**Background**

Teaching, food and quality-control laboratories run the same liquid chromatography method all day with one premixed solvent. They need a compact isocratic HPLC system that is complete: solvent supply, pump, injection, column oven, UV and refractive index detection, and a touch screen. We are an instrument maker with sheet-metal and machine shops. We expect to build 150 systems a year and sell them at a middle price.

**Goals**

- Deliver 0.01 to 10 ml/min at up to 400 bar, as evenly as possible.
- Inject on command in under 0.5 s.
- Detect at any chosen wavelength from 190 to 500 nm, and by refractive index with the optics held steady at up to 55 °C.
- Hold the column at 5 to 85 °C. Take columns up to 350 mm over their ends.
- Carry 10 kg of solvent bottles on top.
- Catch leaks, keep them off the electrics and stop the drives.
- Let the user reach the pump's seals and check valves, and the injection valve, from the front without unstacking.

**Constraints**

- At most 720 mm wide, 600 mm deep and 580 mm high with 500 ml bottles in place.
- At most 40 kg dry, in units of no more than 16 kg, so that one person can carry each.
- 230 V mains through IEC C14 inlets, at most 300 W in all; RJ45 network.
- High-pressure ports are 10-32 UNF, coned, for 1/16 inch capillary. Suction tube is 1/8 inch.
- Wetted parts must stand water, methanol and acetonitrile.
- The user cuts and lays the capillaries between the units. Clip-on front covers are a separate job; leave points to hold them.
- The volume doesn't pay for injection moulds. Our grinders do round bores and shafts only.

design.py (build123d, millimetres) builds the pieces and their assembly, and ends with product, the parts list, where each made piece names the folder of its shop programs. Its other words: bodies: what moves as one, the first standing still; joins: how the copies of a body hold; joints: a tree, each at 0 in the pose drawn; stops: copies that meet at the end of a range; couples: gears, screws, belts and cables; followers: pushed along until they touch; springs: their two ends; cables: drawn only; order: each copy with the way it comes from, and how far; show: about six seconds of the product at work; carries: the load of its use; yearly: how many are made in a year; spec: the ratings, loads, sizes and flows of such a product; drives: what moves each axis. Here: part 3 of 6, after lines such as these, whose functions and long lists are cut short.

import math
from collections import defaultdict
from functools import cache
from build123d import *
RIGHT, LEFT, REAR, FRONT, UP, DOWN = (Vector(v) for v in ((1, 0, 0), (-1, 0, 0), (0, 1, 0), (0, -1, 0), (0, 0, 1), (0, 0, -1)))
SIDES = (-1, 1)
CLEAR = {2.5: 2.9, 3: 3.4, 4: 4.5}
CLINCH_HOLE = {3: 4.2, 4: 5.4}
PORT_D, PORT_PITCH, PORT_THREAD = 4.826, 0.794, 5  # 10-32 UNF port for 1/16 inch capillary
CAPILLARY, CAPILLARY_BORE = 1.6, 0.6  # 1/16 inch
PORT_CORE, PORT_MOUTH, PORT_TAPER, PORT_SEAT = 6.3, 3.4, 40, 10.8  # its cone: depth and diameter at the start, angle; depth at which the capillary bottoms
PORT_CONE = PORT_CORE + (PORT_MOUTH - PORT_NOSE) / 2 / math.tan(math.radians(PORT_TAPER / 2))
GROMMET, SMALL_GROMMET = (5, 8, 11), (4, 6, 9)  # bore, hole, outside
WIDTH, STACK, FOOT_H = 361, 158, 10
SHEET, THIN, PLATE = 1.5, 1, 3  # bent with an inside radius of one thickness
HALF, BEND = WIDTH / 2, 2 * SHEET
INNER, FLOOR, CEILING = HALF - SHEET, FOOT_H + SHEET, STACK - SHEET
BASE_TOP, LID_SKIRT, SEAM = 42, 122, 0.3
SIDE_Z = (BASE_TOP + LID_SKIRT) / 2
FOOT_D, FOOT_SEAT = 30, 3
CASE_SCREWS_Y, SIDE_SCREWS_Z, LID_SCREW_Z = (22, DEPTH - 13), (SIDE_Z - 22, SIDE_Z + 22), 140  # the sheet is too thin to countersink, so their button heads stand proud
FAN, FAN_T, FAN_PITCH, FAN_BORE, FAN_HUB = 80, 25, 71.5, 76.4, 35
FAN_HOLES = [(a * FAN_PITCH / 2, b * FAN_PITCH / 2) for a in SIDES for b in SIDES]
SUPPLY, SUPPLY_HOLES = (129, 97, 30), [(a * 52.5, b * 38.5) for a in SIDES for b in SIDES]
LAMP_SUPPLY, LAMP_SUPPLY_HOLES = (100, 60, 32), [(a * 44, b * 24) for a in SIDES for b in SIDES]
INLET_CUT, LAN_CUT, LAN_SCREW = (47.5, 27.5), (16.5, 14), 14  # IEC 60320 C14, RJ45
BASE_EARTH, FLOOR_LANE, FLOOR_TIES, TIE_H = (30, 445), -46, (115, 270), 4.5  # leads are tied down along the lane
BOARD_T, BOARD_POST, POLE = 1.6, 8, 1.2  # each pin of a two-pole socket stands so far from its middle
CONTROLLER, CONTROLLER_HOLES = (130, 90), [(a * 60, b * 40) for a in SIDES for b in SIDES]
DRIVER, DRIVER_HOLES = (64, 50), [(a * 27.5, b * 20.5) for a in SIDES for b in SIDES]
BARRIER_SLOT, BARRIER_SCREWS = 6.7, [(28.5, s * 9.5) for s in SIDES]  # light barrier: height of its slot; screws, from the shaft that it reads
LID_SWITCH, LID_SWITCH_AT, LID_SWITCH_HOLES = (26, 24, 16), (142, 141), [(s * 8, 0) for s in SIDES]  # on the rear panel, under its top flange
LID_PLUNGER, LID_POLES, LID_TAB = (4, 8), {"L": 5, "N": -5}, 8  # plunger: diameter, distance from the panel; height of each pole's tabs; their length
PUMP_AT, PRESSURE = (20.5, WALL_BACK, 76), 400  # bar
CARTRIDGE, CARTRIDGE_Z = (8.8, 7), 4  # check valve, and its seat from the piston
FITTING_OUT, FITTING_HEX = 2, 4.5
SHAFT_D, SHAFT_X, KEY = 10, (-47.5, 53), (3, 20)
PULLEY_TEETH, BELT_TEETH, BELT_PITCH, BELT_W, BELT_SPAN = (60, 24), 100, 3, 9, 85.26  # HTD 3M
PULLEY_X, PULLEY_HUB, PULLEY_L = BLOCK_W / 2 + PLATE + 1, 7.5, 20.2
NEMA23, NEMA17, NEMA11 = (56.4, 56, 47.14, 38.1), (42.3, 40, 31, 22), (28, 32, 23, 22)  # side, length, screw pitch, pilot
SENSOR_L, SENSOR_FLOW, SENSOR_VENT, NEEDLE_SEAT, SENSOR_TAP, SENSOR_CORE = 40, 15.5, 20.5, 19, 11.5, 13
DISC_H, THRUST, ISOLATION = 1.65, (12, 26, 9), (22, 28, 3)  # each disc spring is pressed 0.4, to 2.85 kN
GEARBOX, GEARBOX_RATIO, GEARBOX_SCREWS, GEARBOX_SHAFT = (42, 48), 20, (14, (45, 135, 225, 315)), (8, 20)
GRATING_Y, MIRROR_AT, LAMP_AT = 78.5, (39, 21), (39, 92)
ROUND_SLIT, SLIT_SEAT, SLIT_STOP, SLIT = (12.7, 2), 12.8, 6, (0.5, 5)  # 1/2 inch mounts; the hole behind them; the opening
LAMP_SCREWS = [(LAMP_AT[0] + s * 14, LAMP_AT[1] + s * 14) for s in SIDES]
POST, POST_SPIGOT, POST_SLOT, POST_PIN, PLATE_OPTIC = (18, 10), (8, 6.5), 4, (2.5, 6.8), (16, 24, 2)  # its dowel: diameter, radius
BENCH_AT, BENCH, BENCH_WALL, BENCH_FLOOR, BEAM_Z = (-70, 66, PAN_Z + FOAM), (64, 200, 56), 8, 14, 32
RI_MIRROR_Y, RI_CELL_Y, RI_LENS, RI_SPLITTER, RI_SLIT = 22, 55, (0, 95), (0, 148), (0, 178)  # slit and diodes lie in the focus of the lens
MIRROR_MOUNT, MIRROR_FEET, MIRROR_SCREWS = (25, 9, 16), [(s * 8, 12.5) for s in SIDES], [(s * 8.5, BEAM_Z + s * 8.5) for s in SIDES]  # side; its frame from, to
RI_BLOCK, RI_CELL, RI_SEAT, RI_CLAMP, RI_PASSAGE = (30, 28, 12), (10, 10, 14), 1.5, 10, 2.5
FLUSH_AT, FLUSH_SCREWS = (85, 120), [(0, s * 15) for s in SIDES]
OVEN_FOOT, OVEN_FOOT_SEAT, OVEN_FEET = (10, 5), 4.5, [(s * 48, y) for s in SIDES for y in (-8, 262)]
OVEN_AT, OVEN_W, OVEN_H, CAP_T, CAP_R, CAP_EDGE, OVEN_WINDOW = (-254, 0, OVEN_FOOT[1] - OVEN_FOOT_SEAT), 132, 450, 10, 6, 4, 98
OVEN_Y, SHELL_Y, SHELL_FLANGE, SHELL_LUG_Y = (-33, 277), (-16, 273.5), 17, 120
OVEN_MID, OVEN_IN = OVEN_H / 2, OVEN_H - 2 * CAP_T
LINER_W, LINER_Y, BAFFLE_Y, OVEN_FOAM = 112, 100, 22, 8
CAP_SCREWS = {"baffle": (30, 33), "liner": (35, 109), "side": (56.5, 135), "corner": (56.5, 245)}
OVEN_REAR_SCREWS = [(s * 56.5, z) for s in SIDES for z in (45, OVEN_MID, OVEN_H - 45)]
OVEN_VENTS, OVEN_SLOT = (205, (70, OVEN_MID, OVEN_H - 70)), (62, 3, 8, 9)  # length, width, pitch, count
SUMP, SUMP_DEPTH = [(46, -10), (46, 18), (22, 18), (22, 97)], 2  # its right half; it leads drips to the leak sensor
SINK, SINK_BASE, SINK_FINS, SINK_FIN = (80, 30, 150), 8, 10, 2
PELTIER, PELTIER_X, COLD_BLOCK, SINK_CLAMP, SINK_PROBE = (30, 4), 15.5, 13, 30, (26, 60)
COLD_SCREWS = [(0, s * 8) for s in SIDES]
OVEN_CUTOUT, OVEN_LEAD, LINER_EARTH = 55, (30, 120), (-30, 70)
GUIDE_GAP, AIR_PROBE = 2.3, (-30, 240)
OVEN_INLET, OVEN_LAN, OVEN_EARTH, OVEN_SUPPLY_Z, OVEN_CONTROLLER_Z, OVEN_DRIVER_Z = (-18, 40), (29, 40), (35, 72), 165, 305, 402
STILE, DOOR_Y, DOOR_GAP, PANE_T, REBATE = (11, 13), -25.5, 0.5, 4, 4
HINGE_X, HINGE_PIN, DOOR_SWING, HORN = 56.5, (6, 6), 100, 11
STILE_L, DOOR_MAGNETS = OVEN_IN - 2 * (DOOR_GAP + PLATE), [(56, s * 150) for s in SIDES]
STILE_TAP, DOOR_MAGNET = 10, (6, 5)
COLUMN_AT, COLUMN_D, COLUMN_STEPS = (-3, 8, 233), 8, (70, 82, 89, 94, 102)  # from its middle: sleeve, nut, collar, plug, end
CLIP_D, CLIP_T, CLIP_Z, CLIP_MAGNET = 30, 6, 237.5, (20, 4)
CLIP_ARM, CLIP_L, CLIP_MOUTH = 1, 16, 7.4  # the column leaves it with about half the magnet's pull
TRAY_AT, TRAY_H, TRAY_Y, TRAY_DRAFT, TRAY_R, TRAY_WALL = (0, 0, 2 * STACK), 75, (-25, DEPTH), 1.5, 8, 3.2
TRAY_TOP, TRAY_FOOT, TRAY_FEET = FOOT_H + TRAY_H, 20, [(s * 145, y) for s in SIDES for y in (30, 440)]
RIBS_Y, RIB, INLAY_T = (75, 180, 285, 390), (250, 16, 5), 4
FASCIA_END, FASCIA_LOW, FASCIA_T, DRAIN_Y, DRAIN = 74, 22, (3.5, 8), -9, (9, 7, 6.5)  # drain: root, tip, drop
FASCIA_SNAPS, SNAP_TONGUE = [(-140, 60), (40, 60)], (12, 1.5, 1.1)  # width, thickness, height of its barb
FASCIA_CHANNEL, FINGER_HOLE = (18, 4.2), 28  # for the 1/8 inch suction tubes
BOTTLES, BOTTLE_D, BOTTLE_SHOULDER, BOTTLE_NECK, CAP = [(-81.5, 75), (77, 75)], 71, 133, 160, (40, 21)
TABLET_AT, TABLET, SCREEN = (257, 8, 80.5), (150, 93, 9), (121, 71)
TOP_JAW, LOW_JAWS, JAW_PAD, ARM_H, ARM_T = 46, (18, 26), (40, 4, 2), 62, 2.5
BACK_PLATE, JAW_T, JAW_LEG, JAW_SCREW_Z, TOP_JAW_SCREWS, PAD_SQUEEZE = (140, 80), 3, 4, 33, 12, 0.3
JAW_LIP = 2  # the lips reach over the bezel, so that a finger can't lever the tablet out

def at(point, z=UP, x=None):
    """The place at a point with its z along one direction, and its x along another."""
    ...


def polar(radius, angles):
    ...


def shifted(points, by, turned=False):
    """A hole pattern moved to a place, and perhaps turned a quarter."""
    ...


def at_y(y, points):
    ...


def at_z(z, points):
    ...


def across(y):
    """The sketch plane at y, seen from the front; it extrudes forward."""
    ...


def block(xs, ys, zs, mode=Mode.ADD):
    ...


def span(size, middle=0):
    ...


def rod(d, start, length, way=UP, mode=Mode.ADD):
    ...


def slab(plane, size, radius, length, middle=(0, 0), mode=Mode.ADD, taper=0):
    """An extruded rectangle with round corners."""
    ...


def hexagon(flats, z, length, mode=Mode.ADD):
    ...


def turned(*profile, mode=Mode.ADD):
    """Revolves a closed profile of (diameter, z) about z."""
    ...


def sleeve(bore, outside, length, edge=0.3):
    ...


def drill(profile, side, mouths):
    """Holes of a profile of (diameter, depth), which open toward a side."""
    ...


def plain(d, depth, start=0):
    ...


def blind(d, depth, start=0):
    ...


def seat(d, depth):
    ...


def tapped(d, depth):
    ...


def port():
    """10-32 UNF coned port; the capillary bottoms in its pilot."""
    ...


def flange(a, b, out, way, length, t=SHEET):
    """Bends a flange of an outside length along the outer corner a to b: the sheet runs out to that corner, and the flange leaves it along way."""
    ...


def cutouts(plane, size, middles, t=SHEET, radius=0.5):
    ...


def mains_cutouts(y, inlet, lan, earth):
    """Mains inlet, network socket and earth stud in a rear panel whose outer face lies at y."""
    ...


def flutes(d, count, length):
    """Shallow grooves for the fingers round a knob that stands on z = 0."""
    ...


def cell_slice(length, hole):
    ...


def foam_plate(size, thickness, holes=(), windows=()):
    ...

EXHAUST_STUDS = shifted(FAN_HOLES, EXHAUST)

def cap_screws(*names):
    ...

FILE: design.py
@cache
def make_oven_side():
    """The right one, about its middle height; turned over, it is the left one."""
    x, top, bend, (front, back) = OVEN_W / 2, OVEN_IN / 2, 2 * THIN, SHELL_Y
    with BuildPart() as side:
        block((x - THIN, x), (front + bend, back - bend), span(OVEN_IN - 2 * bend))
        block((x - THIN, x), (front + bend, SHELL_LUG_Y - 1.5), span(OVEN_IN))
        flange((x, front, -top), (x, front, top), FRONT, LEFT, SHELL_FLANGE, THIN)
        flange((x, back, bend - top), (x, back, top - bend), REAR, LEFT, SHELL_FLANGE, THIN)
        for s in SIDES:
            flange((x, SHELL_LUG_Y, s * top), (x, back - bend, s * top), UP * s, LEFT, SHELL_FLANGE, THIN)
            block((x - THIN, x), (SHELL_LUG_Y - 1.5, SHELL_LUG_Y), (s * (top - bend - 1), s * top), Mode.SUBTRACT)  # bend relief
            drill(plain(CLINCH_HOLE[3], THIN), UP * s, at_z(s * top, [CAP_SCREWS["side"], CAP_SCREWS["corner"]]))
        drill(plain(CLINCH_HOLE[3], THIN), REAR, [(u, back, z - OVEN_MID) for u, z in OVEN_REAR_SCREWS if u > 0])
        with BuildSketch(Plane.YZ.offset(x)), Locations(*[(OVEN_VENTS[0], z - OVEN_MID) for z in OVEN_VENTS[1]]), GridLocations(0, OVEN_SLOT[2], 1, OVEN_SLOT[3]):
            SlotOverall(*OVEN_SLOT[:2])
        extrude(amount=-THIN, mode=Mode.SUBTRACT)
        drill(plain(4, THIN), RIGHT, [(x, y, s * (z - OVEN_MID)) for y, z in EXHAUST_STUDS for s in SIDES])
    return side.part


OVEN_BACK = SHELL_Y[1] + SHEET
OVEN_STANDOFFS = shifted(CONTROLLER_HOLES, (0, OVEN_CONTROLLER_Z), True), shifted(DRIVER_HOLES, (0, OVEN_DRIVER_Z))
OVEN_SUPPLY_SCREWS = shifted(SUPPLY_HOLES, (0, OVEN_SUPPLY_Z), True)


@cache
def make_oven_rear():
    with BuildPart() as panel:
        slab(across(OVEN_BACK), (OVEN_W - 4, OVEN_IN - 2 * SEAM), 2, SHEET, (0, OVEN_MID))
        mains_cutouts(OVEN_BACK, OVEN_INLET, OVEN_LAN, OVEN_EARTH)
        drill(plain(CLEAR[3], SHEET), REAR, at_y(OVEN_BACK, OVEN_REAR_SCREWS + OVEN_SUPPLY_SCREWS))
        drill(plain(CLINCH_HOLE[3], SHEET), REAR, at_y(OVEN_BACK, OVEN_STANDOFFS[0] + OVEN_STANDOFFS[1]))
    return panel.part


def standing_plate(width, y, length, screws):
    """A thin plate behind y that reaches from cap to cap, with a flange bent back at each."""
    block(span(width), (y, y + THIN), span(OVEN_IN - 4 * THIN, OVEN_MID))
    for s in SIDES:
        z = OVEN_MID + s * OVEN_IN / 2
        flange((-width / 2, y, z), (width / 2, y, z), UP * s, REAR, length, THIN)
        drill(plain(CLINCH_HOLE[3], THIN), UP * s, at_z(z, cap_screws(screws)))


SINK_CLAMPS = [(0, OVEN_MID + s * SINK_CLAMP) for s in SIDES]
SINK_FIXINGS = [(0, a * OVEN_CUTOUT + b * 12) for a in SIDES for b in SIDES]  # they also clamp the two cut-outs over the sink
OVEN_LEAK, PELTIER_W = (0, CAP_T - SUMP_DEPTH + 12.5), 2 * PELTIER_X + PELTIER[0]


@cache
def make_oven_liner():
    with BuildPart() as liner:
        standing_plate(LINER_W - 4 * THIN, LINER_Y - THIN, SHELL_FLANGE + THIN, "liner")
        for s in SIDES:
            low, high = span(OVEN_IN - 4 * THIN, OVEN_MID)
            flange((s * LINER_W / 2, LINER_Y, low), (s * LINER_W / 2, LINER_Y, high), RIGHT * s, FRONT, LINER_Y - SHELL_Y[0] - THIN - SEAM, THIN)
        cutouts(across(LINER_Y), (PELTIER_W + 4, 2 * SINK_CLAMP + 10), [(0, OVEN_MID)], THIN, 2)
        for d, places in ((CLEAR[3], shifted(SINK_FIXINGS, (0, OVEN_MID))), (GROMMET[1], [OVEN_LEAD]), (6.4, [OVEN_LEAK]), (4, [LINER_EARTH])):
            drill(plain(d, THIN), REAR, at_y(LINER_Y, places))
    return liner.part


@cache
def make_oven_baffle():
    """Magnetic, for the column clips; the air comes in on its right, crosses the columns and leaves on its left."""
    with BuildPart() as baffle:
        standing_plate(OVEN_WINDOW, BAFFLE_Y, 20, "baffle")
    return baffle.part


GUIDE_Y = LINER_Y - THIN - SINK[1] - FAN_T


@cache
def make_air_guide():
    """It parts the fan's intake, which is open to the left gap only, from its outlet, which is open to the right one."""
    left, right, (low, high) = THIN + SEAM - LINER_W / 2, OVEN_WINDOW / 2, span(OVEN_IN - 2 * GUIDE_GAP, OVEN_MID)
    with BuildPart() as guide:
        block((left + 2 * THIN, right - 2 * THIN), (GUIDE_Y - THIN, GUIDE_Y), (low, high))
        flange((right, GUIDE_Y, low), (right, GUIDE_Y, high), RIGHT, FRONT, GUIDE_Y - BAFFLE_Y - THIN - SEAM, THIN)
        flange((left, GUIDE_Y - THIN, low), (left, GUIDE_Y - THIN, high), LEFT, REAR, 10, THIN)
        for d, places in ((FAN_BORE, [(0, OVEN_MID)]), (CLEAR[3], shifted(FAN_HOLES, (0, OVEN_MID))), (GROMMET[1], [OVEN_LEAD])):
            drill(plain(d, THIN), REAR, at_y(GUIDE_Y, places))
    return guide.part


SIDE_FOAM_L = LINER_Y - SHELL_Y[0] - 2 * THIN


@cache
def make_oven_side_foam():
    return foam_plate((SIDE_FOAM_L, OVEN_IN), OVEN_FOAM)


@cache
def make_oven_rear_foam():
    middle = (0, -OVEN_MID)
    return foam_plate((LINER_W + 2 * OVEN_FOAM, OVEN_IN - 12), OVEN_FOAM, [(GROMMET[2] + 1, shifted([OVEN_LEAD], middle))],
                      [((PELTIER_W + 18, 2 * SINK_CLAMP + 10), (0, 0)), ((20, 2 * OVEN_CUTOUT + 36), (0, 0)), ((14, 24), (0, OVEN_LEAK[1] - OVEN_MID)),
                       ((14, 46), (LINER_EARTH[0], LINER_EARTH[1] + 16 - OVEN_MID))])


def sink_outline():
    width, height, _ = SINK
    pitch = (width - SINK_FIN) / (SINK_FINS - 1)
    points = [(-width / 2, 0), (width / 2, 0)]
    for k in range(SINK_FINS):
        x = width / 2 - k * pitch
        points += [(x, SINK_BASE), (x, height), (x - SINK_FIN, height), (x - SINK_FIN, SINK_BASE)]
    return points[:2] + points[3:-1]


INNER_SINK_HOLES = [(3, FAN_HOLES + [(0, s * SINK_CLAMP) for s in SIDES] + SINK_FIXINGS)]
OUTER_SINK_HOLES = [(3, FAN_HOLES), (4, [SINK_PROBE]), (CLEAR[3], [(0, s * SINK_CLAMP) for s in SIDES] + COLD_SCREWS)]


def heat_sink(holes, length=SINK[2]):
    """Its base lies on y = 0, and the fins point along y."""
    with BuildPart() as sink:
        with BuildSketch():
            Polygon(*sink_outline(), align=None)
        extrude(amount=length / 2, both=True)
        for d, places in holes:
            drill(plain(d, SINK_BASE), FRONT, at_y(0, places))
    return sink.part


@cache
def make_inner_heat_sink():
    return heat_sink(INNER_SINK_HOLES)


@cache
def make_outer_heat_sink():
    return heat_sink(OUTER_SINK_HOLES)


@cache
def make_cold_block():
    with BuildPart() as spreader:
        slab(Plane.XY, (PELTIER_W, PELTIER[0]), 1, COLD_BLOCK)
        drill(tapped(3, 8), UP, at_z(COLD_BLOCK, COLD_SCREWS))
    return spreader.part


def stile_outline():
    """From the door's middle plane; the rebate takes the pane in its rubber."""
    inner, outer, half, slot = OVEN_WINDOW / 2, OVEN_WINDOW / 2 + STILE[0], STILE[1] / 2, PANE_T / 2 + 1
    side = [(inner + REBATE, slot), (inner, slot), (inner, half), (outer - 1, half), (outer, half - 1)]
    return side[::-1] + [(x, -y) for x, y in side]


def glazing_outline():
    inner, slot = OVEN_WINDOW / 2, PANE_T / 2 + 1
    side = [(inner + REBATE - 1, slot - 1.25), (inner, slot - 1.25), (inner, slot), (inner + REBATE, slot)]
    return side[::-1] + [(x, -y) for x, y in side]


GASKET_OUTLINE = shifted([(0, 0), (4, 0), (4, 1), (1.8, 1), (1.5, 1.2), (1.5, 1.6), (3.1, 3.3), (2.6, 3.7), (0, 1)], (OVEN_WINDOW / 2, 0))  # a lip, which yields to the magnets and to a capillary
PANE_H = STILE_L - 1


def profile(outline, length):
    with BuildSketch() as section:
        Polygon(*outline, align=None)
    extrude(section.sketch, length / 2, both=True)


@cache
def make_door_stile():
    with BuildPart() as stile:
        profile(stile_outline(), STILE_L)
        for s in SIDES:
            drill(tapped(4, STILE_TAP), UP * s, [(HINGE_X, 0, s * STILE_L / 2)])
        drill(blind(DOOR_MAGNET[0] + 0.1, 2), REAR, at_y(STILE[1] / 2, DOOR_MAGNETS))
    return stile.part


@cache
def make_glazing_rubber():
    with BuildPart() as rubber:
        profile(glazing_outline(), PANE_H)
    return rubber.part


@cache
def make_door_gasket():
    with BuildPart() as gasket:
        profile(GASKET_OUTLINE, PANE_H)
    return gasket.part


def door_rail():
    """Its horn meets the oven's side when the door is fully open."""
    end, half = OVEN_WINDOW / 2 + STILE[0], STILE[1] / 2
    lag = DOOR_SWING - math.degrees(math.asin((SHELL_Y[0] - DOOR_Y) / HORN))
    tip = shifted(polar(HORN, [-lag]), (HINGE_X, 0))[0]
    right = [(tip[0] - 4, -half), (tip[0] - 4, tip[1]), tip, (HINGE_X + 5.5, 0), (HINGE_X + 5.5, half - 3), (end - 1, half)]
    with BuildPart() as rail:
        with BuildSketch():
            Polygon(*right, *[(-x, y) for x, y in right[::-1]], align=None)
        extrude(amount=PLATE)
    return rail.part


@cache
def make_door_rail():
    with BuildPart() as rail:
        add(door_rail())
        drill([(9, 0), *plain(CLEAR[4], PLATE, 2.25)], DOWN, [(s * HINGE_X, 0, 0) for s in SIDES])
    return rail.part


@cache
def make_hinge_pin():
    d, top = HINGE_PIN[0] - 0.1, DOOR_GAP + HINGE_PIN[1]
    with BuildPart() as pin:
        turned((0, -12), (3, -12), (4, -11.5), (4, -2.5), (9, 0), (9, DOOR_GAP), (d, DOOR_GAP), (d, top - 0.5), (d - 1, top), (0, top))
        block(span(d), span(1.2), (top - 1.5, top), Mode.SUBTRACT)
    return pin.part


@cache
def make_column_clip():
    """Its magnet faces -z, and the column lies along y."""
    reach, lip = BAFFLE_Y - COLUMN_AT[1], CLIP_MOUTH / 2
    with BuildPart() as clip:
        turned((0, 0), (CLIP_D, 0), (CLIP_D, CLIP_T - 1.5), (CLIP_D - 3, CLIP_T), (0, CLIP_T))
        with BuildSketch(Plane.XZ):
            with Locations((0, reach)):
                Circle(COLUMN_D / 2 + CLIP_ARM)
            with Locations((0, CLIP_T)):
                Rectangle(6, reach - CLIP_T, align=(Align.CENTER, Align.MIN))
            with Locations((0, reach)):
                Circle(COLUMN_D / 2 - 0.15, mode=Mode.SUBTRACT)
                Polygon((-lip, 0), (lip, 0), (lip, 2), (6, 6), (-6, 6), (-lip, 2), align=None, mode=Mode.SUBTRACT)
        extrude(amount=CLIP_L / 2, both=True)
        drill(plain(CLIP_MAGNET[0] + 0.2, CLIP_MAGNET[1]), DOWN, [(0, 0, 0)])
    return clip.part


# ---------------------------------------------------------------- bottle tray and tablet bracket
TRAY_MID, TRAY_L = sum(TRAY_Y) / 2, TRAY_Y[1] - TRAY_Y[0]


@cache
def tub_body(wall):
    """The outside of the tub, or with a wall the room in it."""
    low = FOOT_H + wall
    with BuildPart() as body:
        slab(Plane((0, 0, TRAY_TOP), x_dir=RIGHT, z_dir=DOWN), (WIDTH - 2 * wall, TRAY_L - 2 * wall), TRAY_R + 2 - wall, TRAY_TOP - low, (0, -TRAY_MID), taper=TRAY_DRAFT)
        fillet(body.edges().group_by(Axis.Z)[0], 7 - wall)
        for y in RIBS_Y:  # they carry the inlay
            foot = 2 * RIB[2] + 0.8 * wall
            slab(Plane.XY.offset(low), (RIB[0] + foot, RIB[1] + foot), 6 + foot / 2, RIB[2], (0, y), Mode.SUBTRACT, 45)
        fillet(body.edges().filter_by_position(Axis.Z, low + RIB[2] - 0.1, low + RIB[2] + 0.1), 5 + wall)
        floor = body.faces().filter_by(Plane.XY).sort_by(Axis.Z)[0]
        fillet([edge for wire in floor.inner_wires() for edge in wire.edges()], 8 - wall)
    return body.part


@cache
def make_tray_tub():
    with BuildPart() as tub:
        add(tub_body(0))
        add(tub_body(TRAY_WALL), mode=Mode.SUBTRACT)
        drill(plain(CLEAR[4], TRAY_WALL), DOWN, at_z(FOOT_H, TRAY_FEET))
        drill(plain(DRAIN[1], TRAY_WALL), DOWN, [(0, DRAIN_Y, FOOT_H)])
        drill(plain(6, 2 * TRAY_WALL), FRONT, at_y(TRAY_Y[0], FASCIA_SNAPS))
    return tub.part


@cache
def make_tray_inlay():
    with BuildPart() as inlay:
        with BuildSketch():
            RectangleRounded(WIDTH - 12, TRAY_L - 12, TRAY_R)
            with GridLocations(110, RIBS_Y[1] - RIBS_Y[0], 3, 5):  # spills drain through
                SlotOverall(40, 12, mode=Mode.SUBTRACT)
            with GridLocations(110, 0, 2, 1):  # two fingers lift it out
                Circle(FINGER_HOLE / 2, mode=Mode.SUBTRACT)
            with Locations(*shifted(TRAY_FEET, (0, -TRAY_MID))):  # room for the feet's nuts
                Circle(7, mode=Mode.SUBTRACT)
        extrude(amount=INLAY_T)
    return inlay.part


@cache
def make_tray_front():
    """It hooks over the tub's rim, and two tongues, which a finger frees, snap into the wall; the suction tubes run down the channel in its back."""
    left, rim, top = TRAY_R + 2 - HALF, TRAY_Y[0], TRAY_TOP + 2
    with BuildPart() as front:
        with BuildSketch(Plane.XY.offset(FASCIA_LOW)) as plan:
            Polygon((left, rim - FASCIA_T[0]), (FASCIA_END, rim - FASCIA_T[1]), (FASCIA_END, rim + 7), (left, rim + 7), align=None)
            fillet(plan.vertices().sort_by(Axis.Y)[0], 3)
        extrude(amount=top - FASCIA_LOW)
        lean = (TRAY_TOP - FASCIA_LOW) * math.tan(math.radians(TRAY_DRAFT))
        with BuildSketch(Plane.YZ):
            Polygon((rim + lean, FASCIA_LOW), (rim + 8, FASCIA_LOW), (rim + 8, TRAY_TOP - 10), (rim + TRAY_WALL + 1, TRAY_TOP - 10), (rim + TRAY_WALL + 0.6, TRAY_TOP), (rim, TRAY_TOP), align=None)
        extrude(amount=HALF, both=True, mode=Mode.SUBTRACT)
        block(span(FASCIA_CHANNEL[0]), (rim - FASCIA_CHANNEL[1], rim + 8), (FASCIA_LOW, top), Mode.SUBTRACT)
        slab(across(rim + 8), (FASCIA_END - left + 10, 2 * TRAY_H), 4, 20, ((left + FASCIA_END) / 2 - 5, FASCIA_LOW + TRAY_H), Mode.INTERSECT)
        block((16, FASCIA_END - 3), (rim - 2, rim + lean + 1), (FASCIA_LOW + 2, TRAY_TOP - 2), Mode.SUBTRACT)
        (width, t, barb), face = SNAP_TONGUE, rim + TRAY_WALL + 1
        for x, z in FASCIA_SNAPS:
            block(span(width, x), (face, face + t), (z - 4, TRAY_TOP - 10))
            with BuildSketch(Plane.YZ.offset(x)):
                Polygon((face, z - 2), (face, z + 2), (face - barb, z + 2), (face - barb, z + 1), align=None)
            extrude(amount=2, both=True)
    return front.part


@cache
def make_tray_drain():
    """It is welded in flush with the tub's floor, and drips into the leak tray below."""
    d, tip, drop = DRAIN
    with BuildPart() as drain:
        turned((4.5, -drop), (tip, -drop), (d, -1), (d, 0), (tip - 0.1, 0), (tip - 0.1, TRAY_WALL), (4.5, TRAY_WALL))
    return drain.part


LOW_JAW_SCREWS, UPPER_JAW_SCREWS = [(s * LOW_JAWS[1], -JAW_SCREW_Z) for s in SIDES], [(s * TOP_JAW_SCREWS, JAW_SCREW_Z) for s in SIDES]
JAW_TOP = TABLET[1] / 2 + JAW_PAD[2] - PAD_SQUEEZE


def tablet_bracket():
    """Its plate backs the whole screen."""
    side, rise = HALF - TABLET_AT[0], SIDE_Z - TABLET_AT[2]
    with BuildPart() as bracket:
        slab(across(ARM_T), (BACK_PLATE[0] - 5, BACK_PLATE[1]), 5, ARM_T, (2.5, 0))
        block((side + 2 * ARM_T, 0), (0, ARM_T), span(ARM_H, rise))
        flange((side, 0, rise - ARM_H / 2), (side, 0, rise + ARM_H / 2), LEFT, REAR, 24, ARM_T)
        drill(plain(CLEAR[3], ARM_T), LEFT, [(side, CASE_SCREWS_Y[0] - TABLET_AT[1], z - TABLET_AT[2]) for z in SIDE_SCREWS_Z])
    return bracket.part


@cache
def make_tablet_bracket():
    with BuildPart() as bracket:
        add(tablet_bracket())
        drill(plain(3, ARM_T), REAR, at_y(ARM_T, LOW_JAW_SCREWS + UPPER_JAW_SCREWS))
    return bracket.part


def jaw(width, face, heel):
    """A hook over the tablet's upper edge, from behind the plate; face is the height of its inner face, and its heel reaches down to the plate."""
    front, back, edge = -TABLET[2] - 0.2, ARM_T + JAW_LEG, TABLET[1] / 2
    with BuildSketch(Plane.YZ) as side:
        Polygon((back, JAW_SCREW_Z - 6), (back, face + JAW_T), (front - 2, face + JAW_T), (front - 2, edge - JAW_LIP), (front, edge - JAW_LIP), (front, face), (0, face), (0, heel),
                (ARM_T, heel), (ARM_T, JAW_SCREW_Z - 6), align=None)
        fillet(side.vertices().group_by(Axis.Y)[-1], 1.5)
    extrude(side.sketch, width / 2, both=True)


@cache
def make_upper_jaw():
    """It is pushed down on its pad, and then clamped in its slots."""
    with BuildPart() as hook:
        jaw(TOP_JAW, JAW_TOP, BACK_PLATE[1] / 2 + 2)
        with BuildSketch(across(ARM_T)), Locations(*UPPER_JAW_SCREWS):
            SlotCenterToCenter(2, CLEAR[3], rotation=90)
        extrude(amount=-JAW_LEG, mode=Mode.SUBTRACT)
    return hook.part


@cache
def make_lower_jaw():
    """Upside down; its heel lies on the plate's edge."""
    with BuildPart() as hook:
        jaw(LOW_JAWS[0], TABLET[1] / 2, BACK_PLATE[1] / 2)
        drill(plain(CLEAR[3], JAW_LEG), FRONT, [(0, ARM_T, JAW_SCREW_Z)])
    return hook.part


@cache
def make_tablet_pad():
    return foam_plate(JAW_PAD[:2], JAW_PAD[2])


# ---------------------------------------------------------------- standard parts
SOCKET_HEAD, BUTTON_HEAD = {2.5: 4.5, 3: 5.5, 4: 7}, {2.5: (4.7, 1.4), 3: (5.7, 1.65), 4: (7.6, 2.2)}
NUT = {4: (7, 3.2), 6: (10, 3), 10: (16, 5)}
BEARING = {6000: (10, 15.1, 26, 8), 625: (5, 8.5, 16, 5), 686: (6, 8.2, 13, 5)}  # bore, inner ring, outside, width


def shank(d, length):
    return (0, -length), (0.8 * d, -length), (d, 0.1 * d - length)


@cache
def make_socket_screw(d, length):
    head = SOCKET_HEAD[d]
    with BuildPart() as screw:
        turned(*shank(d, length), (d, 0), (head, 0), (head, 0.9 * d), (0.9 * head, d), (0, d))
        hexagon(0.8 * d, d / 2, d, Mode.SUBTRACT)
    return screw.part


@cache
def make_button_screw(d, length):
    head, height = BUTTON_HEAD[d]
    with BuildPart() as screw:
        turned(*shank(d, length), (d, 0), (head, 0), (head, 0.2 * height), (0.8 * head, 0.7 * height), (0.5 * head, height), (0, height))
        hexagon(0.62 * d, 0.4 * height, height, Mode.SUBTRACT)
    return screw.part


@cache
def make_countersunk_screw(length):
    with BuildPart() as screw:
        turned(*shank(4, length), (4, -2.48), (8.96, 0), (0, 0))
        hexagon(2.5, -1.5, 2, Mode.SUBTRACT)
    return screw.part


@cache
def make_set_screw(d, length):
    with BuildPart() as screw:
        turned(*shank(d, length), (d, 0), (0, 0))
        hexagon(d / 2, -2, 2, Mode.SUBTRACT)
    return screw.part


@cache
def make_tapping_screw(d, length):
    with BuildPart() as screw:
        turned((0, -length), (0.2 * d, -length), (d, 0.8 * d - length), (d, 0), (1.9 * d, 0), (1.9 * d, 0.48 * d), (1.25 * d, 0.83 * d), (0, 0.83 * d))
    return screw.part


@cache
def make_thumb_screw():
    with BuildPart() as screw:
        turned(*shank(3, 30), (3, 0), (12, 0), (12, 5), (10, 6), (0, 6))
        flutes(12, 12, 6)
    return screw.part


@cache
def make_nut(d):
    with BuildPart() as nut:
        hexagon(NUT[d][0], 0, NUT[d][1])
        rod(d, (0, 0, 0), NUT[d][1], mode=Mode.SUBTRACT)
    return nut.part

@cache
def make_capped_nut(domed):
    """M4, with a nylon insert or a closed dome."""
    with BuildPart() as nut:
        add(make_nut(4))
        if domed:
            turned((4, 3.2), (6.6, 3.2), (6.6, 4.8), (5.7, 6.4), (3.3, 7.6), (0, 8), (0, 4.8), (4, 4.8))
        else:
            turned((4, 3.2), (6.6, 3.2), (5.6, 5), (4, 5))
    return nut.part


@cache
def make_lip_seal(bore, outside, height):
    """A U-cup that opens toward +z, with its lips as they stand free."""
    flare, lip = (outside - bore) / 12, 0.8
    with BuildPart() as seal:
        turned((bore, 0), (outside, 0), (outside, height / 2), (outside + flare, height - 0.8), (outside + flare, height - 0.3), (outside - 0.2, height), (outside - lip, height),
               (outside - lip - 0.2, 1.2), (bore + lip + 0.2, 1.2), (bore + lip, height), (bore + 0.2, height), (bore - flare, height - 0.3), (bore - flare, height - 0.8), (bore, height / 2))
    return seal.part


@cache
def make_ring(bore, outside, height):
    with BuildPart() as ring:
        turned((bore, 0), (outside, 0), (outside, height), (bore, height))
    return ring.part


@cache
def make_pin(d, length):
    edge = min(0.1 * d, 0.3)
    with BuildPart() as pin:
        turned((0, 0), (d - 2 * edge, 0), (d, edge), (d, length - edge), (d - 2 * edge, length), (0, length))
    return pin.part


@cache
def make_weld_stud():
    with BuildPart() as stud:
        turned((0, 0), (4, 0), (4, 9.6), (3.2, 10), (0, 10))
    return stud.part


@cache
def make_clinch_nut(d):
    body, height = {3: (6.3, 1.5), 4: (7.9, 2)}[d]
    with BuildPart() as nut:
        turned((d, -0.9), (CLINCH_HOLE[d], -0.9), (CLINCH_HOLE[d], 0), (body, 0), (body, height), (d, height))
    return nut.part


def make_inner_ring(number):
    bore, inner, _, width = BEARING[number]
    return make_ring(bore, inner, width)


def make_outer_ring(number):
    return make_ring(*BEARING[number][1:])


@cache
def make_plate(width, thickness, height):
    with BuildPart() as plate:
        block(span(width), span(thickness), (0, height))
    return plate.part


@cache
def make_slit():
    width, height, t = PLATE_OPTIC
    with BuildPart() as slit:
        add(make_plate(width, t, height))
        block(span(SLIT[0]), span(t), span(SLIT[1], height / 2), Mode.SUBTRACT)
    return slit.part


@cache
def make_round_slit():
    with BuildPart() as slit:
        rod(ROUND_SLIT[0], (0, 0, 0), ROUND_SLIT[1])
        block(span(SLIT[0]), span(SLIT[1]), (0, ROUND_SLIT[1]), Mode.SUBTRACT)
    return slit.part


@cache
def make_mirror_mount():
    """Its plate rides on a ball and two fine screws, and springs hold it there; it stands on the bench's floor."""
    (side, back, front), face = MIRROR_MOUNT, RI_MIRROR_Y - PLATE_OPTIC[2]
    with BuildPart() as mount:
        block(span(side), (back, front), (BENCH_FLOOR, BEAM_Z + side / 2))
        block(span(side), (front + 1, face), span(side, BEAM_Z))
        rod(3, (-MIRROR_SCREWS[0][0], front, MIRROR_SCREWS[0][1]), 1, REAR)
        for x, z in MIRROR_SCREWS:
            rod(3, (x, back - 0.8, z), face - back, REAR)
        drill(plain(3, 6), DOWN, at_z(BENCH_FLOOR, MIRROR_FEET))
    return mount.part


@cache
def make_key():
    with BuildPart() as key:
        with BuildSketch(Plane.YZ):
            SlotOverall(KEY[1], KEY[0], rotation=90)
        extrude(amount=KEY[0])
    return key.part


@cache
def make_o_ring(bore, section):
    with BuildPart() as ring:
        Torus((bore + section) / 2, section / 2)
    return ring.part


@cache
def make_disc_spring():
    with BuildPart() as spring:
        turned((25, 0), (25, 1.5), (12.2, DISC_H), (12.2, DISC_H - 1.5))
    return spring.part


@cache
def make_spring_post(length):
    with BuildPart() as post:
        turned(*shank(3, 3), (3, 0), (5, 0), (5, 0.4), (3, 0.4), (3, length), (5, length), (5, length + 1.5), (0, length + 1.5))
    return post.part


@cache
def make_grommet(bore, hole, outside, lip, panel):
    with BuildPart() as grommet:
        with Locations((0, 0, lip / 2), (0, 0, -panel - lip / 2)):
            Cylinder(outside / 2, lip)
        fillet(grommet.edges(), 0.4 * lip)
        rod(hole, (0, 0, 0), panel, DOWN)
        rod(bore, (0, 0, lip), panel + 2 * lip, DOWN, Mode.SUBTRACT)
        fillet(grommet.edges().filter_by(GeomType.CIRCLE).filter_by(lambda edge: abs(edge.radius - bore / 2) < 0.01), 0.2 * lip)
    return grommet.part


@cache
def make_tie_mount():
    """The leads run along y."""
    with BuildPart() as mount:
        slab(Plane.XY, (12.5, 12.5), 1.5, 2.8)
        slab(across(1.25), (8.8, 5.6), 2, 2.5, (0, TIE_H))
        slab(across(1.25), (6.8, 3.4), 1, 2.5, (0, TIE_H), Mode.SUBTRACT)
    return mount.part


@cache
def make_foot(d, taper):
    with BuildPart() as foot:
        turned((CLEAR[4], 0), (d, 0), (d - taper, 1 - FOOT_H), (d - taper - 2, -FOOT_H), (10, -FOOT_H), (10, -FOOT_SEAT), (CLEAR[4], -FOOT_SEAT))
    return foot.part


@cache
def make_oven_foot():
    d, height = OVEN_FOOT
    with BuildPart() as foot:
        turned((0, 0), (d - 1.6, 0), (d, -0.8), (d, 0.5 - height), (d - 1, -height), (0, -height))
    return foot.part


# ---------------------------------------------------------------- bought drives
def stepper(frame, z=0):
    """A motor's square case behind its face at z."""
    side, length, _, _ = frame
    with BuildSketch(Plane.XY.offset(z)) as outline:
        Rectangle(side, side)
        chamfer(outline.vertices(), side / 14)
    extrude(outline.sketch, -length)


def corners(frame):
    return [(a * frame[2] / 2, b * frame[2] / 2) for a in SIDES for b in SIDES]


@cache
def make_pump_motor():
    with BuildPart() as motor:
        stepper(NEMA23)
        rod(NEMA23[3], (0, 0, 0), 1.6)
        drill(plain(5.1, 5) + plain(9.6, NEMA23[1], 5), UP, at_z(0, corners(NEMA23)))
        for x, y in corners(NEMA23):
            block((x, 2 * x), (y - 4.7, y + 4.7), (-NEMA23[1], -5), Mode.SUBTRACT)
            block((x - 4.7, x + 4.7), (y, 2 * y), (-NEMA23[1], -5), Mode.SUBTRACT)
        drill(plain(8.1, 11.7), UP, [(0, 0, 1.6)])
    return motor.part


@cache
def make_grating_motor():
    with BuildPart() as motor:
        stepper(NEMA11)
        rod(NEMA11[3], (0, 0, 0), 2)
        drill(plain(2.5, 2.5), UP, at_z(0, corners(NEMA11)))
        drill(plain(5.1, 12.1), UP, [(0, 0, 2)])
    return motor.part


@cache
def make_valve_motor():
    with BuildPart() as motor:
        stepper(NEMA17, -GEARBOX[1])
        rod(GEARBOX[0], (0, 0, 0), GEARBOX[1], DOWN)
        rod(NEMA17[3], (0, 0, 0), 2)
        drill(plain(3, 6), UP, at_z(0, polar(*GEARBOX_SCREWS)))
        drill(plain(8.1, 12.1), UP, [(0, 0, 2)])
    return motor.part


@cache
def make_motor_shaft(d, length, flat):
    with BuildPart() as shaft:
        turned((0, -10), (d, -10), (d, length - 0.4), (d - 0.8, length), (0, length))
        if flat:
            block((d / 2 - 0.5, d), span(d), (length - flat, length), Mode.SUBTRACT)
    return shaft.part


PULLEY_R = [teeth * BELT_PITCH / (2 * math.pi) for teeth in PULLEY_TEETH]
PULLEY_BORE, PULLEY_BOSS, PULLEY_SCREW, PULLEY_FLANGE = (SHAFT_D, 8), (33, 16), (5, 4), 1.2
BELT_LEAN = math.asin((PULLEY_R[0] - PULLEY_R[1]) / BELT_SPAN)
BELT_RUN, BELT_BACK, BELT_LAND = BELT_SPAN * math.cos(BELT_LEAN), 0.8, 0.38
BELT_TOOTH = [(-1, 0), (-0.5, 1.1), (0.5, 1.1), (1, 0)]  # along the belt, depth


def on_belt(s, out):
    """The point s along the pitch line from where it leaves the large pulley, and so far outside it."""
    (large, small), lean = PULLEY_R, BELT_LEAN
    wrap = small * (math.pi - 2 * lean)
    if s < BELT_RUN:
        return (large + out) * math.sin(lean) + s * math.cos(lean), (large + out) * math.cos(lean) - s * math.sin(lean)
    if s < BELT_RUN + wrap:
        turn = math.pi / 2 - lean - (s - BELT_RUN) / small
        return BELT_SPAN + (small + out) * math.cos(turn), (small + out) * math.sin(turn)
    if s < 2 * BELT_RUN + wrap:
        x, y = on_belt(2 * BELT_RUN + wrap - s, out)
        return x, -y
    turn = lean - math.pi / 2 - (s - 2 * BELT_RUN - wrap) / large
    return (large + out) * math.cos(turn), (large + out) * math.sin(turn)


@cache
def make_belt():
    (x1, y1), (x2, y2) = on_belt(0, BELT_BACK), on_belt(BELT_RUN, BELT_BACK)
    with BuildPart() as belt:
        with BuildSketch():
            with BuildLine():
                Line((x1, y1), (x2, y2))
                ThreePointArc((x2, y2), (BELT_SPAN + PULLEY_R[1] + BELT_BACK, 0), (x2, -y2))
                Line((x2, -y2), (x1, -y1))
                ThreePointArc((x1, -y1), (-PULLEY_R[0] - BELT_BACK, 0), (x1, y1))
            make_face()
            Polygon(*[on_belt((k + 0.5) * BELT_PITCH + u, -BELT_LAND - depth) for k in range(BELT_TEETH) for u, depth in BELT_TOOTH][::-1], align=None, mode=Mode.SUBTRACT)
        extrude(amount=BELT_W / 2, both=True)
    return belt.part


@cache
def make_pulley(k):
    r, teeth = PULLEY_R[k], PULLEY_TEETH[k]
    first = math.pi / 2 - BELT_LEAN - (BELT_PITCH / 2 - k * BELT_RUN) / r
    rim = [polar(r - BELT_LAND - 1.15 * depth, [math.degrees(first + (n * BELT_PITCH + 1.1 * u) / r)])[0] for n in range(teeth) for u, depth in BELT_TOOTH]
    with BuildPart() as pulley:
        rod(PULLEY_BOSS[k], (0, 0, 0), PULLEY_HUB)
        for z in (PULLEY_HUB, PULLEY_L - PULLEY_FLANGE):
            rod(round(2 * r + 3.5), (0, 0, z), PULLEY_FLANGE)
        with BuildSketch(Plane.XY.offset(PULLEY_HUB)):
            Polygon(*rim, align=None)
        extrude(amount=PULLEY_L - PULLEY_HUB)
        drill(seat(PULLEY_BORE[k] + 0.02, PULLEY_L), DOWN, [(0, 0, 0)])
        rod(PULLEY_SCREW[k], (0, 0, PULLEY_HUB / 2), PULLEY_BOSS[k] / 2, RIGHT, Mode.SUBTRACT)
    return pulley.part


@cache
def make_fan_frame():
    """It blows toward -z."""
    with BuildPart() as frame:
        slab(Plane.XY, (FAN, FAN), 4, FAN_T)
        drill(plain(FAN_BORE, FAN_T), DOWN, [(0, 0, 0)])
        drill(plain(4.3, FAN_T), DOWN, at_z(0, FAN_HOLES))
        rod(FAN_HUB, (0, 0, 0), 3)
        rod(8, (0, 0, 0), 16)
        block(span(FAN - 1), span(3), (0, 3))
        block(span(3), span(FAN - 1), (0, 3))
    return frame.part


@cache
def make_fan_rotor():
    with BuildPart() as rotor:
        turned((8.1, 3.1), (FAN_HUB, 3.1), (FAN_HUB, FAN_T - 3), (FAN_HUB - 4, FAN_T - 1), (0, FAN_T - 1), (0, 16.1), (8.1, 16.1))
        with Locations(*[Rot(0, 0, k * 360 / 7) * Pos(25.5, 0, 13.5) * Rot(40, 0, 0) for k in range(7)]):
            Box(21, 22, 1.2)
    return rotor.part


# ---------------------------------------------------------------- bought electrics
TERMINAL = {name: (SUPPLY[0] / 2 - 8, -40.75 + 9.5 * k, 17) for k, name in enumerate(("L", "N", "PE", "-V", "-V2", "+V", "+V2"))}
INLET_TABS = {"L": (14, 7), "N": (14, -7), "PE": (-15.5, 0)}
INLET_BACK, ROCKER_AT, ROCKER_TILT = -24, (14, 0, 2), 9
LUG_BARREL, CUTOUT_TAB = (17, 0, 2.2), (16, 10)


@cache
def make_power_supply():
    length, width, height = SUPPLY
    with BuildPart() as supply:
        block((-length / 2, length / 2 - 17), span(width), (0, height))
        block(span(length), span(width), (0, 4))
        block((length / 2 - 17, length / 2 - 2), (-46, 22), (0, 15))
        for x, y, z in TERMINAL.values():
            rod(6.5, (x, y, z), 2, DOWN)
        drill(plain(3, 3), DOWN, at_z(0, SUPPLY_HOLES))
        with BuildSketch(Plane.XY.offset(height)), Locations((-8.5, 0)), GridLocations(12, 0, 8, 1):
            Rectangle(4, width - 20)
        extrude(amount=-1, mode=Mode.SUBTRACT)
    return supply.part


@cache
def make_lamp_supply():
    with BuildPart() as supply:
        slab(Plane.XY, LAMP_SUPPLY[:2], 2, LAMP_SUPPLY[2])
        drill(plain(3, 5), DOWN, at_z(0, LAMP_SUPPLY_HOLES))
    return supply.part


@cache
def make_mains_inlet():
    """IEC 60320 C14, with fuse drawer and switch."""
    with BuildPart() as inlet:
        slab(Plane.XY, (51.5, 31), 2, 3)
        slab(Plane.XY.offset(INLET_BACK), (INLET_CUT[0] - 0.4, INLET_CUT[1] - 0.4), 2.3, -INLET_BACK)
        with BuildSketch(Plane.XY.offset(3)), Locations((-13.5, 0)):
            Polygon((-8.3, -7.3), (-3.3, -12.3), (8.3, -12.3), (8.3, 12.3), (-3.3, 12.3), (-8.3, 7.3), align=None)
        extrude(amount=-16.5, mode=Mode.SUBTRACT)
        for x, y in ((-11.5, 7), (-11.5, -7), (-15.5, 0)):
            block(span(4, x), span(2, y), (-14, 1.5))
        for x, y in INLET_TABS.values():
            block(span(4.8, x), span(0.8, y), (INLET_BACK - 8, INLET_BACK))
        block(span(13, ROCKER_AT[0]), span(19.2), (-6, 3), Mode.SUBTRACT)
        block(span(7), span(23), (2, 3), Mode.SUBTRACT)
        with BuildSketch(Plane.YZ):
            for s in SIDES:  # snaps
                Polygon(*[(s * (INLET_CUT[1] / 2 + u), z) for u, z in ((-0.5, -SHEET - 0.05), (-0.5, -9), (0.6, -SHEET - 0.05))][::s], align=None)
        extrude(amount=4, both=True)
    return inlet.part


@cache
def make_mains_rocker():
    with BuildPart() as rocker:
        with BuildSketch(Plane.YZ):
            Polygon((-8.2, -3), (8.2, -3), (8.8, 3.2), (0, 1.8), (-8.8, 3.2), align=None)
        extrude(amount=6.4, both=True)
    return rocker.part


@cache
def make_lid_switch():
    """The lid holds its plunger down, which keeps both poles closed."""
    width, height, depth = LID_SWITCH
    with BuildPart() as switch:
        slab(Plane.XY, (width, height), 2, depth)
        rod(LID_PLUNGER[0], (0, height / 2, LID_PLUNGER[1]), CEILING - LID_SWITCH_AT[1] - height / 2, REAR)
        for s in SIDES:
            for y in LID_POLES.values():
                block(span(4.8, s * 8), span(0.8, y), (depth, depth + LID_TAB))
        drill(plain(3, 6), DOWN, at_z(0, LID_SWITCH_HOLES))
    return switch.part


@cache
def make_network_socket():
    """RJ45 at both ends; its ears lie behind the panel at z = 0."""
    with BuildPart() as socket:
        slab(Plane.XY.offset(-5), (2 * LAN_SCREW + 8, 16), 3, 5)
        block(span(LAN_CUT[0] - 0.5), span(LAN_CUT[1] - 0.5), (-30, SHEET))
        for ends in ((-12, SHEET), (-30, -24)):
            block(span(11.9), span(8.5), ends, Mode.SUBTRACT)
        drill(plain(3, 5), UP, [(s * LAN_SCREW, 0, 0) for s in SIDES])
    return socket.part


def lug(barrel):
    with BuildPart() as ring:
        rod(8, (0, 0, 0), 0.75)
        block((0, 8), span(3), (0, 0.75))
        rod(barrel, (7, 0, barrel / 2), LUG_BARREL[0] - 7, RIGHT)
        rod(4.3, (0, 0, 0), 0.75, mode=Mode.SUBTRACT)
    return ring.part


@cache
def make_ring_terminal():
    return lug(2 * LUG_BARREL[2])


@cache
def make_thermistor():
    return lug(3)


@cache
def make_leak_sensor():
    with BuildPart() as sensor:
        turned(*shank(6, 8), (6, 0), (9.6, 0), (9.6, 12), (0, 12))
        block(span(9.6), (-7, 0), (4, 12))
        rod(4, (0, -7, 8), 5, FRONT)
    return sensor.part


@cache
def make_light_barrier():
    """The shaft that it reads is z."""
    r, across_ears = BARRIER_SCREWS[1]
    with BuildPart() as barrier:
        block((12, r + 3.5), span(7), (0, 2 * BARRIER_SLOT))
        block((12, 22), span(7), span(5, BARRIER_SLOT), Mode.SUBTRACT)
        slab(Plane.XY, (7, 2 * across_ears + 7), 3, 3, (r, 0))
        drill(plain(3.2, 3), DOWN, at_z(0, BARRIER_SCREWS))
    return barrier.part


@cache
def make_transducer():
    """It seals with its nose; the shoulder stays clear of the body, and only squeezes an O-ring."""
    with BuildPart() as transducer:
        turned((0, -22), (13, -22), (13, -0.5), (10, -0.5), (10, 10), (8.6, 10.7), (8.6, SENSOR_CORE), (1.5, SENSOR_CORE), (1.5, SENSOR_CORE - 1.5), (0, SENSOR_CORE - 1.5))
        hexagon(14, -8, 7)
    return transducer.part


LAMP_CAP = 24


@cache
def make_lamp():
    with BuildPart() as lamp:
        turned((0, -40), (24, -40), (28, -36), (28, 0), (46, 0), (46, 3), (20, 3), (20, LAMP_CAP), (0, LAMP_CAP))
        drill(plain(CLEAR[3], 3), DOWN, at_z(0, shifted(LAMP_SCREWS, (-LAMP_AT[0], -LAMP_AT[1]))))
    return lamp.part


@cache
def make_led():
    with BuildPart() as led:
        turned((0, 0), (5.8, 0), (5.8, 1), (5, 1), (5, 6.1), (4.3, 7.4), (2.5, 8.3), (0, 8.6))
        block(span(3), span(0.5), (-4, 0))
    return led.part


@cache
def make_cutout(flat_tabs=False):
    with BuildPart() as switch:
        with BuildSketch():
            SlotOverall(32, 7)
        extrude(amount=1)
        turned((0, 0), (17, 0), (17, 4.5), (15, 4.5), (15, 11), (0, 11))
        for s in SIDES:
            if flat_tabs:
                block(span(6.3), (s * 7, s * CUTOUT_TAB[0]), span(0.8, CUTOUT_TAB[1]))
            else:
                block(span(6.3), span(0.8, s * 5), (11, 20))
        drill(plain(CLEAR[3], 1), DOWN, [(s * 12, 0, 0) for s in SIDES])
    return switch.part


FLUSH_PORTS = [(-12, y, 7) for y in (-15, -5, 5, 15)]


@cache
def make_flush_valve():
    with BuildPart() as valve:
        slab(Plane.XY, (24, 40), 2, 14)
        rod(20, (0, 0, 14), 30)
        drill(plain(3, 6), DOWN, at_z(0, FLUSH_SCREWS))
        drill(port(), LEFT, FLUSH_PORTS)
    return valve.part


@cache
def make_tablet():
    width, height, t = TABLET
    with BuildPart() as tablet:
        slab(across(0), (width, height), 8, t)
        fillet(tablet.edges().group_by(Axis.Y)[-1], 2.5)
        chamfer(tablet.edges().group_by(Axis.Y)[0], 0.6)
        block(span(SCREEN[0]), (-t, 1 - t), span(SCREEN[1]), Mode.SUBTRACT)
    return tablet.part


# ---------------------------------------------------------------- bought wet parts
@cache
def make_fitting():
    """Nut and ferrule for a 10-32 UNF port, whose mouth is z = 0."""
    nose = PORT_CONE - 0.2
    with BuildPart() as fitting:
        turned((CAPILLARY, -nose), (PORT_MOUTH - 2 * (nose - PORT_CORE) * math.tan(math.radians(PORT_TAPER / 2)), -nose), (PORT_MOUTH, -PORT_CORE),
               (3.8, 0.55 - PORT_CORE), (3.8, -4.4), (PORT_D, -4), (PORT_D, FITTING_OUT), (CAPILLARY, FITTING_OUT))
        hexagon(8, FITTING_OUT, FITTING_HEX)
        rod(CAPILLARY, (0, 0, FITTING_OUT), FITTING_HEX, mode=Mode.SUBTRACT)
    return fitting.part


@cache
def make_check_valve():
    """Ruby ball on a sapphire seat, with a sealing disc in each end; it passes toward +z."""
    with BuildPart() as cartridge:
        sleeve(1, *CARTRIDGE)
    return cartridge.part


@cache
def make_ri_cell():
    return cell_slice(RI_CELL[2], 1.5)


@cache
def make_column():
    tube, union, nut, collar, _ = COLUMN_STEPS
    half = [(COLUMN_D, tube), (12.5, tube), (12.5, union), (9, union), (9, nut), (11, nut), (11, collar), (PORT_D, collar), (PORT_D, collar - 5), (0, collar - 5)]
    with BuildPart() as column:
        turned(*[(d, -z) for d, z in half[::-1]], *half)
    return column.part


@cache
def make_column_nut():
    with BuildPart() as nut:
        hexagon(11, 0, COLUMN_STEPS[2] - COLUMN_STEPS[1])
        rod(9, (0, 0, 0), COLUMN_STEPS[2] - COLUMN_STEPS[1], mode=Mode.SUBTRACT)
    return nut.part


@cache
def make_column_plug():
    height = COLUMN_STEPS[4] - COLUMN_STEPS[3]
    with BuildPart() as plug:
        turned(*shank(PORT_D, 4.5), (PORT_D, 0), (9.5, 0), (9.5, height - 1.5), (7.5, height), (0, height))
    return plug.part


BOTTLE_THREAD, BOTTLE_LIP = 32, BOTTLE_NECK + CAP[1] - 3


@cache
def make_bottle():
    d, shoulder, neck = BOTTLE_D, BOTTLE_SHOULDER, BOTTLE_NECK
    with BuildPart() as bottle:
        turned((0, 0), (d - 8, 0), (d - 2, 1.2), (d, 4), (d, shoulder), (38, neck - 5), (41, neck - 3.5), (41, neck - 1.5), (BOTTLE_THREAD, neck), (BOTTLE_THREAD, BOTTLE_LIP),
               (24, BOTTLE_LIP), (24, neck - 2), (d - 4, shoulder - 1), (d - 4, 5), (d - 8, 3), (0, 3))
    return bottle.part


@cache
def make_bottle_cap():
    d, height = CAP
    with BuildPart() as cap:
        turned((BOTTLE_THREAD, 0), (d + 1.5, 0), (d + 1.5, 1), (d, 2), (d, height - 1), (d - 2, height), (24, height), (24, height - 3), (BOTTLE_THREAD, height - 3))
    return cap.part


@cache
def make_cap_insert():
    with BuildPart() as insert:
        turned((0, -3), (24.05, -3), (24.05, 0), (31, 0), (29, 3.5), (0, 3.5))
        drill(plain(3.2, 6.5), UP, at_z(3.5, polar(7, (90, 270))))
    return insert.part


# ---------------------------------------------------------------- places, joins and order of assembly
PLACES, BODIES = defaultdict(list), defaultdict(list)
JOINS, JOINTS, COUPLES, FOLLOWERS, STOPS, SPRINGS, DRIVES, CABLES, FLOWS = ([] for _ in range(9))


class Unit:
    """What is built on the bench as one. Places and ways in are given in its own frame."""

    def __init__(self, name, frame=Location()):
        self.name, self.frame, self.steps = name, frame, []

    def unit(self, name, place=Location()):
        return Unit(f"{self.name} {name}", self.frame * place)

    def point(self, point):
        return (self.frame * Pos(point)).position

    def way(self, vector):
        return self.point(vector) - self.frame.position

    def step(self, copies, path):
        moves = [self.way(move) for move in path]
        way_in = {} if not moves else {"path": moves} if moves[1:] else {"from": moves[0].normalized(), "travel": moves[0].length}
        self.steps.append({"put": copies, **way_in})

    def copy(self, piece, place, body=None):
        PLACES[piece].append(self.frame * place)
        name = f"{piece}-{len(PLACES[piece])}"
        if body:
            BODIES[body].append(name)
        return name

    def put(self, piece, places, *path, body=None, **joins):
        """One copy or a list of them, with the moves from their place outward, and the copies that they are joined to."""
        many = isinstance(places, list)
        copies = [self.copy(piece, place, body) for place in (places if many else [places])]
        self.step(copies, path)
        for kind, others in joins.items():
            JOINS.extend([copy, other, kind] for copy, other in zip(copies, others if isinstance(others, list) else [others] * len(copies)))
        return copies if many else copies[0]

    def put_pair(self, fixed, moving, place, *path, body, on=None, inner=Location()):
        """The two parts of a bought unit that moves."""
        copies = [self.copy(fixed, place, on), self.copy(moving, place * inner, body)]
        self.step(copies, path)
        return copies

    def take(self, unit, *path):
        self.steps.append({"group": unit.name, "steps": unit.steps})
        self.step(["@" + unit.name], path)

    def fix(self, piece, mouths, side, **more):
        """Fasteners that go in along their axes from one side; glue on a thread is thread lock."""
        length = 28 if "Set screw" in piece else float(piece.rpartition("x")[2]) if "screw" in piece else 10
        return self.put(piece, [at(mouth, side) for mouth in mouths], side * (length + 2), **more)

    def joint(self, name, point, axis, on="frame", kind="hinge", **more):
        JOINTS.append({"name": name, "type": kind, "on": on, "moves": name, "at": self.point(point), "axis": self.way(axis), **more})

    def flow(self, inlet, outlet, **more):
        FLOWS.append({"of": "water", "bar": PRESSURE, "in": self.point(inlet), "out": self.point(outlet), "bore": 0.5} | more)

    def lead(self, d, finish, start, *rest, radius=None):
        """A cable from one end over its corners to the other; an end is its point and the first corner after it."""
        corners = [self.point(p) for p in (*start, *rest[:-1], *rest[-1][::-1])]
        runs = [b - a for a, b in zip(corners, corners[1:])]
        room = [run.length * (0.98 if k in (0, len(runs) - 1) else 0.49) for k, run in enumerate(runs)]
        through = [(corners[0], runs[0])]
        for k, (before, after) in enumerate(zip(runs, runs[1:])):
            cut = min((radius or 4 * d) * math.tan(math.radians(before.get_angle(after)) / 2) + 0.5, room[k], room[k + 1])
            through += [(corners[k + 1] - before.normalized() * cut, before), (corners[k + 1] + after.normalized() * cut, after)]
        CABLES.append({"d": d, "finish": finish, "through": [["frame", p, run.normalized()] for p, run in through + [(corners[-1], runs[-1])]]})

    def twin(self, d, apart, start, *rest, plus=REAR):
        """A red and a black core side by side, to a two-pole socket whose plus pin lies toward plus."""
        for s, finish in zip(SIDES, ("black plastic", "red plastic")):
            beside = lambda points: [Vector(p) + apart * (s * d * 0.55) for p in points]
            self.lead(d, finish, beside(start), *beside(rest[:-1]), moved(rest[-1], plus * (s * max(POLE, d * 0.55))))


def moved(points, by):
    return [point + by for point in points]


def end(place, point, way, length):
    """Where a cable leaves a piece that stands at a place, and how far it runs straight."""
    return [(place * Pos(Vector(point) + way * reach)).position for reach in (0, length)]


def plug(board, socket, length, height=5):
    return end(board, (*socket, BOARD_T + height), UP, length)


def drive(joint, motor, rated, peak, speed):
    DRIVES.append({"joint": joint, "by": motor, "rated": rated, "peak": peak, "speed": speed})


def fit_fan(unit, place, *path):
    name = f"fan {len(PLACES['Fan frame']) + 1}"
    fan = unit.put_pair("Fan frame", "Fan rotor", place, *path, body=name)
    unit.joint(name, place.position, place.z_axis.direction)
    drive(name, fan, 0.004, 0.006, 18000)


def fit_board(unit, piece, place, holes, screw="Button screw M3x6"):
    side = place.z_axis.direction
    unit.put(piece, place, side * 12)
    unit.fix(screw, [(place * Pos(x, y, BOARD_T)).position for x, y in holes], side)
    return place


def fit_barrier(unit, place):
    """The place is that of the shaft, on the face that carries the light barrier."""
    unit.put("Light barrier", place, place.x_axis.direction * 25)
    unit.fix("Button screw M3x8", [(place * Pos(x, y, 3)).position for x, y in BARRIER_SCREWS], place.z_axis.direction)


def fit_earthing_screws(unit, mouths, side, screw="Button screw M3x6"):
    """Their toothed washers bite on bare spots of a painted sheet."""
    unit.fix("Toothed washer M3", mouths, side)
    unit.fix(screw, [Vector(mouth) + side * 0.4 for mouth in mouths], side)


def fit_supply_screws(unit, mouths, side):
    """The washers keep them from entering the supply by more than 2 mm."""
    unit.fix("Washer M3", mouths, side)
    unit.fix("Button screw M3x4", [Vector(mouth) + side * 0.5 for mouth in mouths], side)


def fit_earth(unit, sheet, t, point, side, ways):
    """A stud in a sheet's face, with a ring terminal that points each way; it gives back where their wires start."""
    point = Vector(point)
    unit.put("Earth stud", at(point - side * t, side), side * -15, press=sheet)
    lugs = [at(point + side * 0.75 * k, side, way) for k, way in enumerate(ways)]
    for place in lugs:
        unit.put("Ring terminal", place, side * 15)
    unit.fix("Toothed washer M4", [point + side * 0.75 * len(ways)], side)
    unit.fix("Nut M4", [point + side * (0.75 * len(ways) + 0.8)], side)
    return [end(place, LUG_BARREL, RIGHT, 12) for place in lugs]


def fit_leak_sensor(unit, x, y, z, t):
    unit.put("Leak sensor", at((x, y, z), FRONT), FRONT * 15)
    unit.fix("Thin nut M6", [(x, y + t, z)], REAR)
    return [(x, y + 8, z), (x, y + 20, z)]


def fit_mains(unit, panel, y, inlet, lan, earth, ways):
    """Mains inlet, network socket and earth stud; it gives back their places."""
    name, inside = f"mains switch {len(PLACES['Mains inlet']) + 1}", y - SHEET
    inlet, lan = at((inlet[0], y, inlet[1]), REAR), at((lan[0], inside, lan[1]), REAR)
    switch = unit.put_pair("Mains inlet", "Mains rocker", inlet, REAR * 40, body=name, inner=Pos(ROCKER_AT) * Rot(-ROCKER_TILT, 0, 0))
    JOINS.append([switch[0], panel, "snap"])
    unit.joint(name, (inlet * Pos(ROCKER_AT)).position, RIGHT, range=[0, 2 * ROCKER_TILT], holds_by=switch)
    unit.put("Network socket", lan, FRONT * 10)
    unit.fix("Button screw M3x6", [lan.position + (s * LAN_SCREW, SHEET, 0) for s in SIDES], REAR)
    return inlet, lan, fit_earth(unit, panel, SHEET, (earth[0], inside, earth[1]), FRONT, ways)
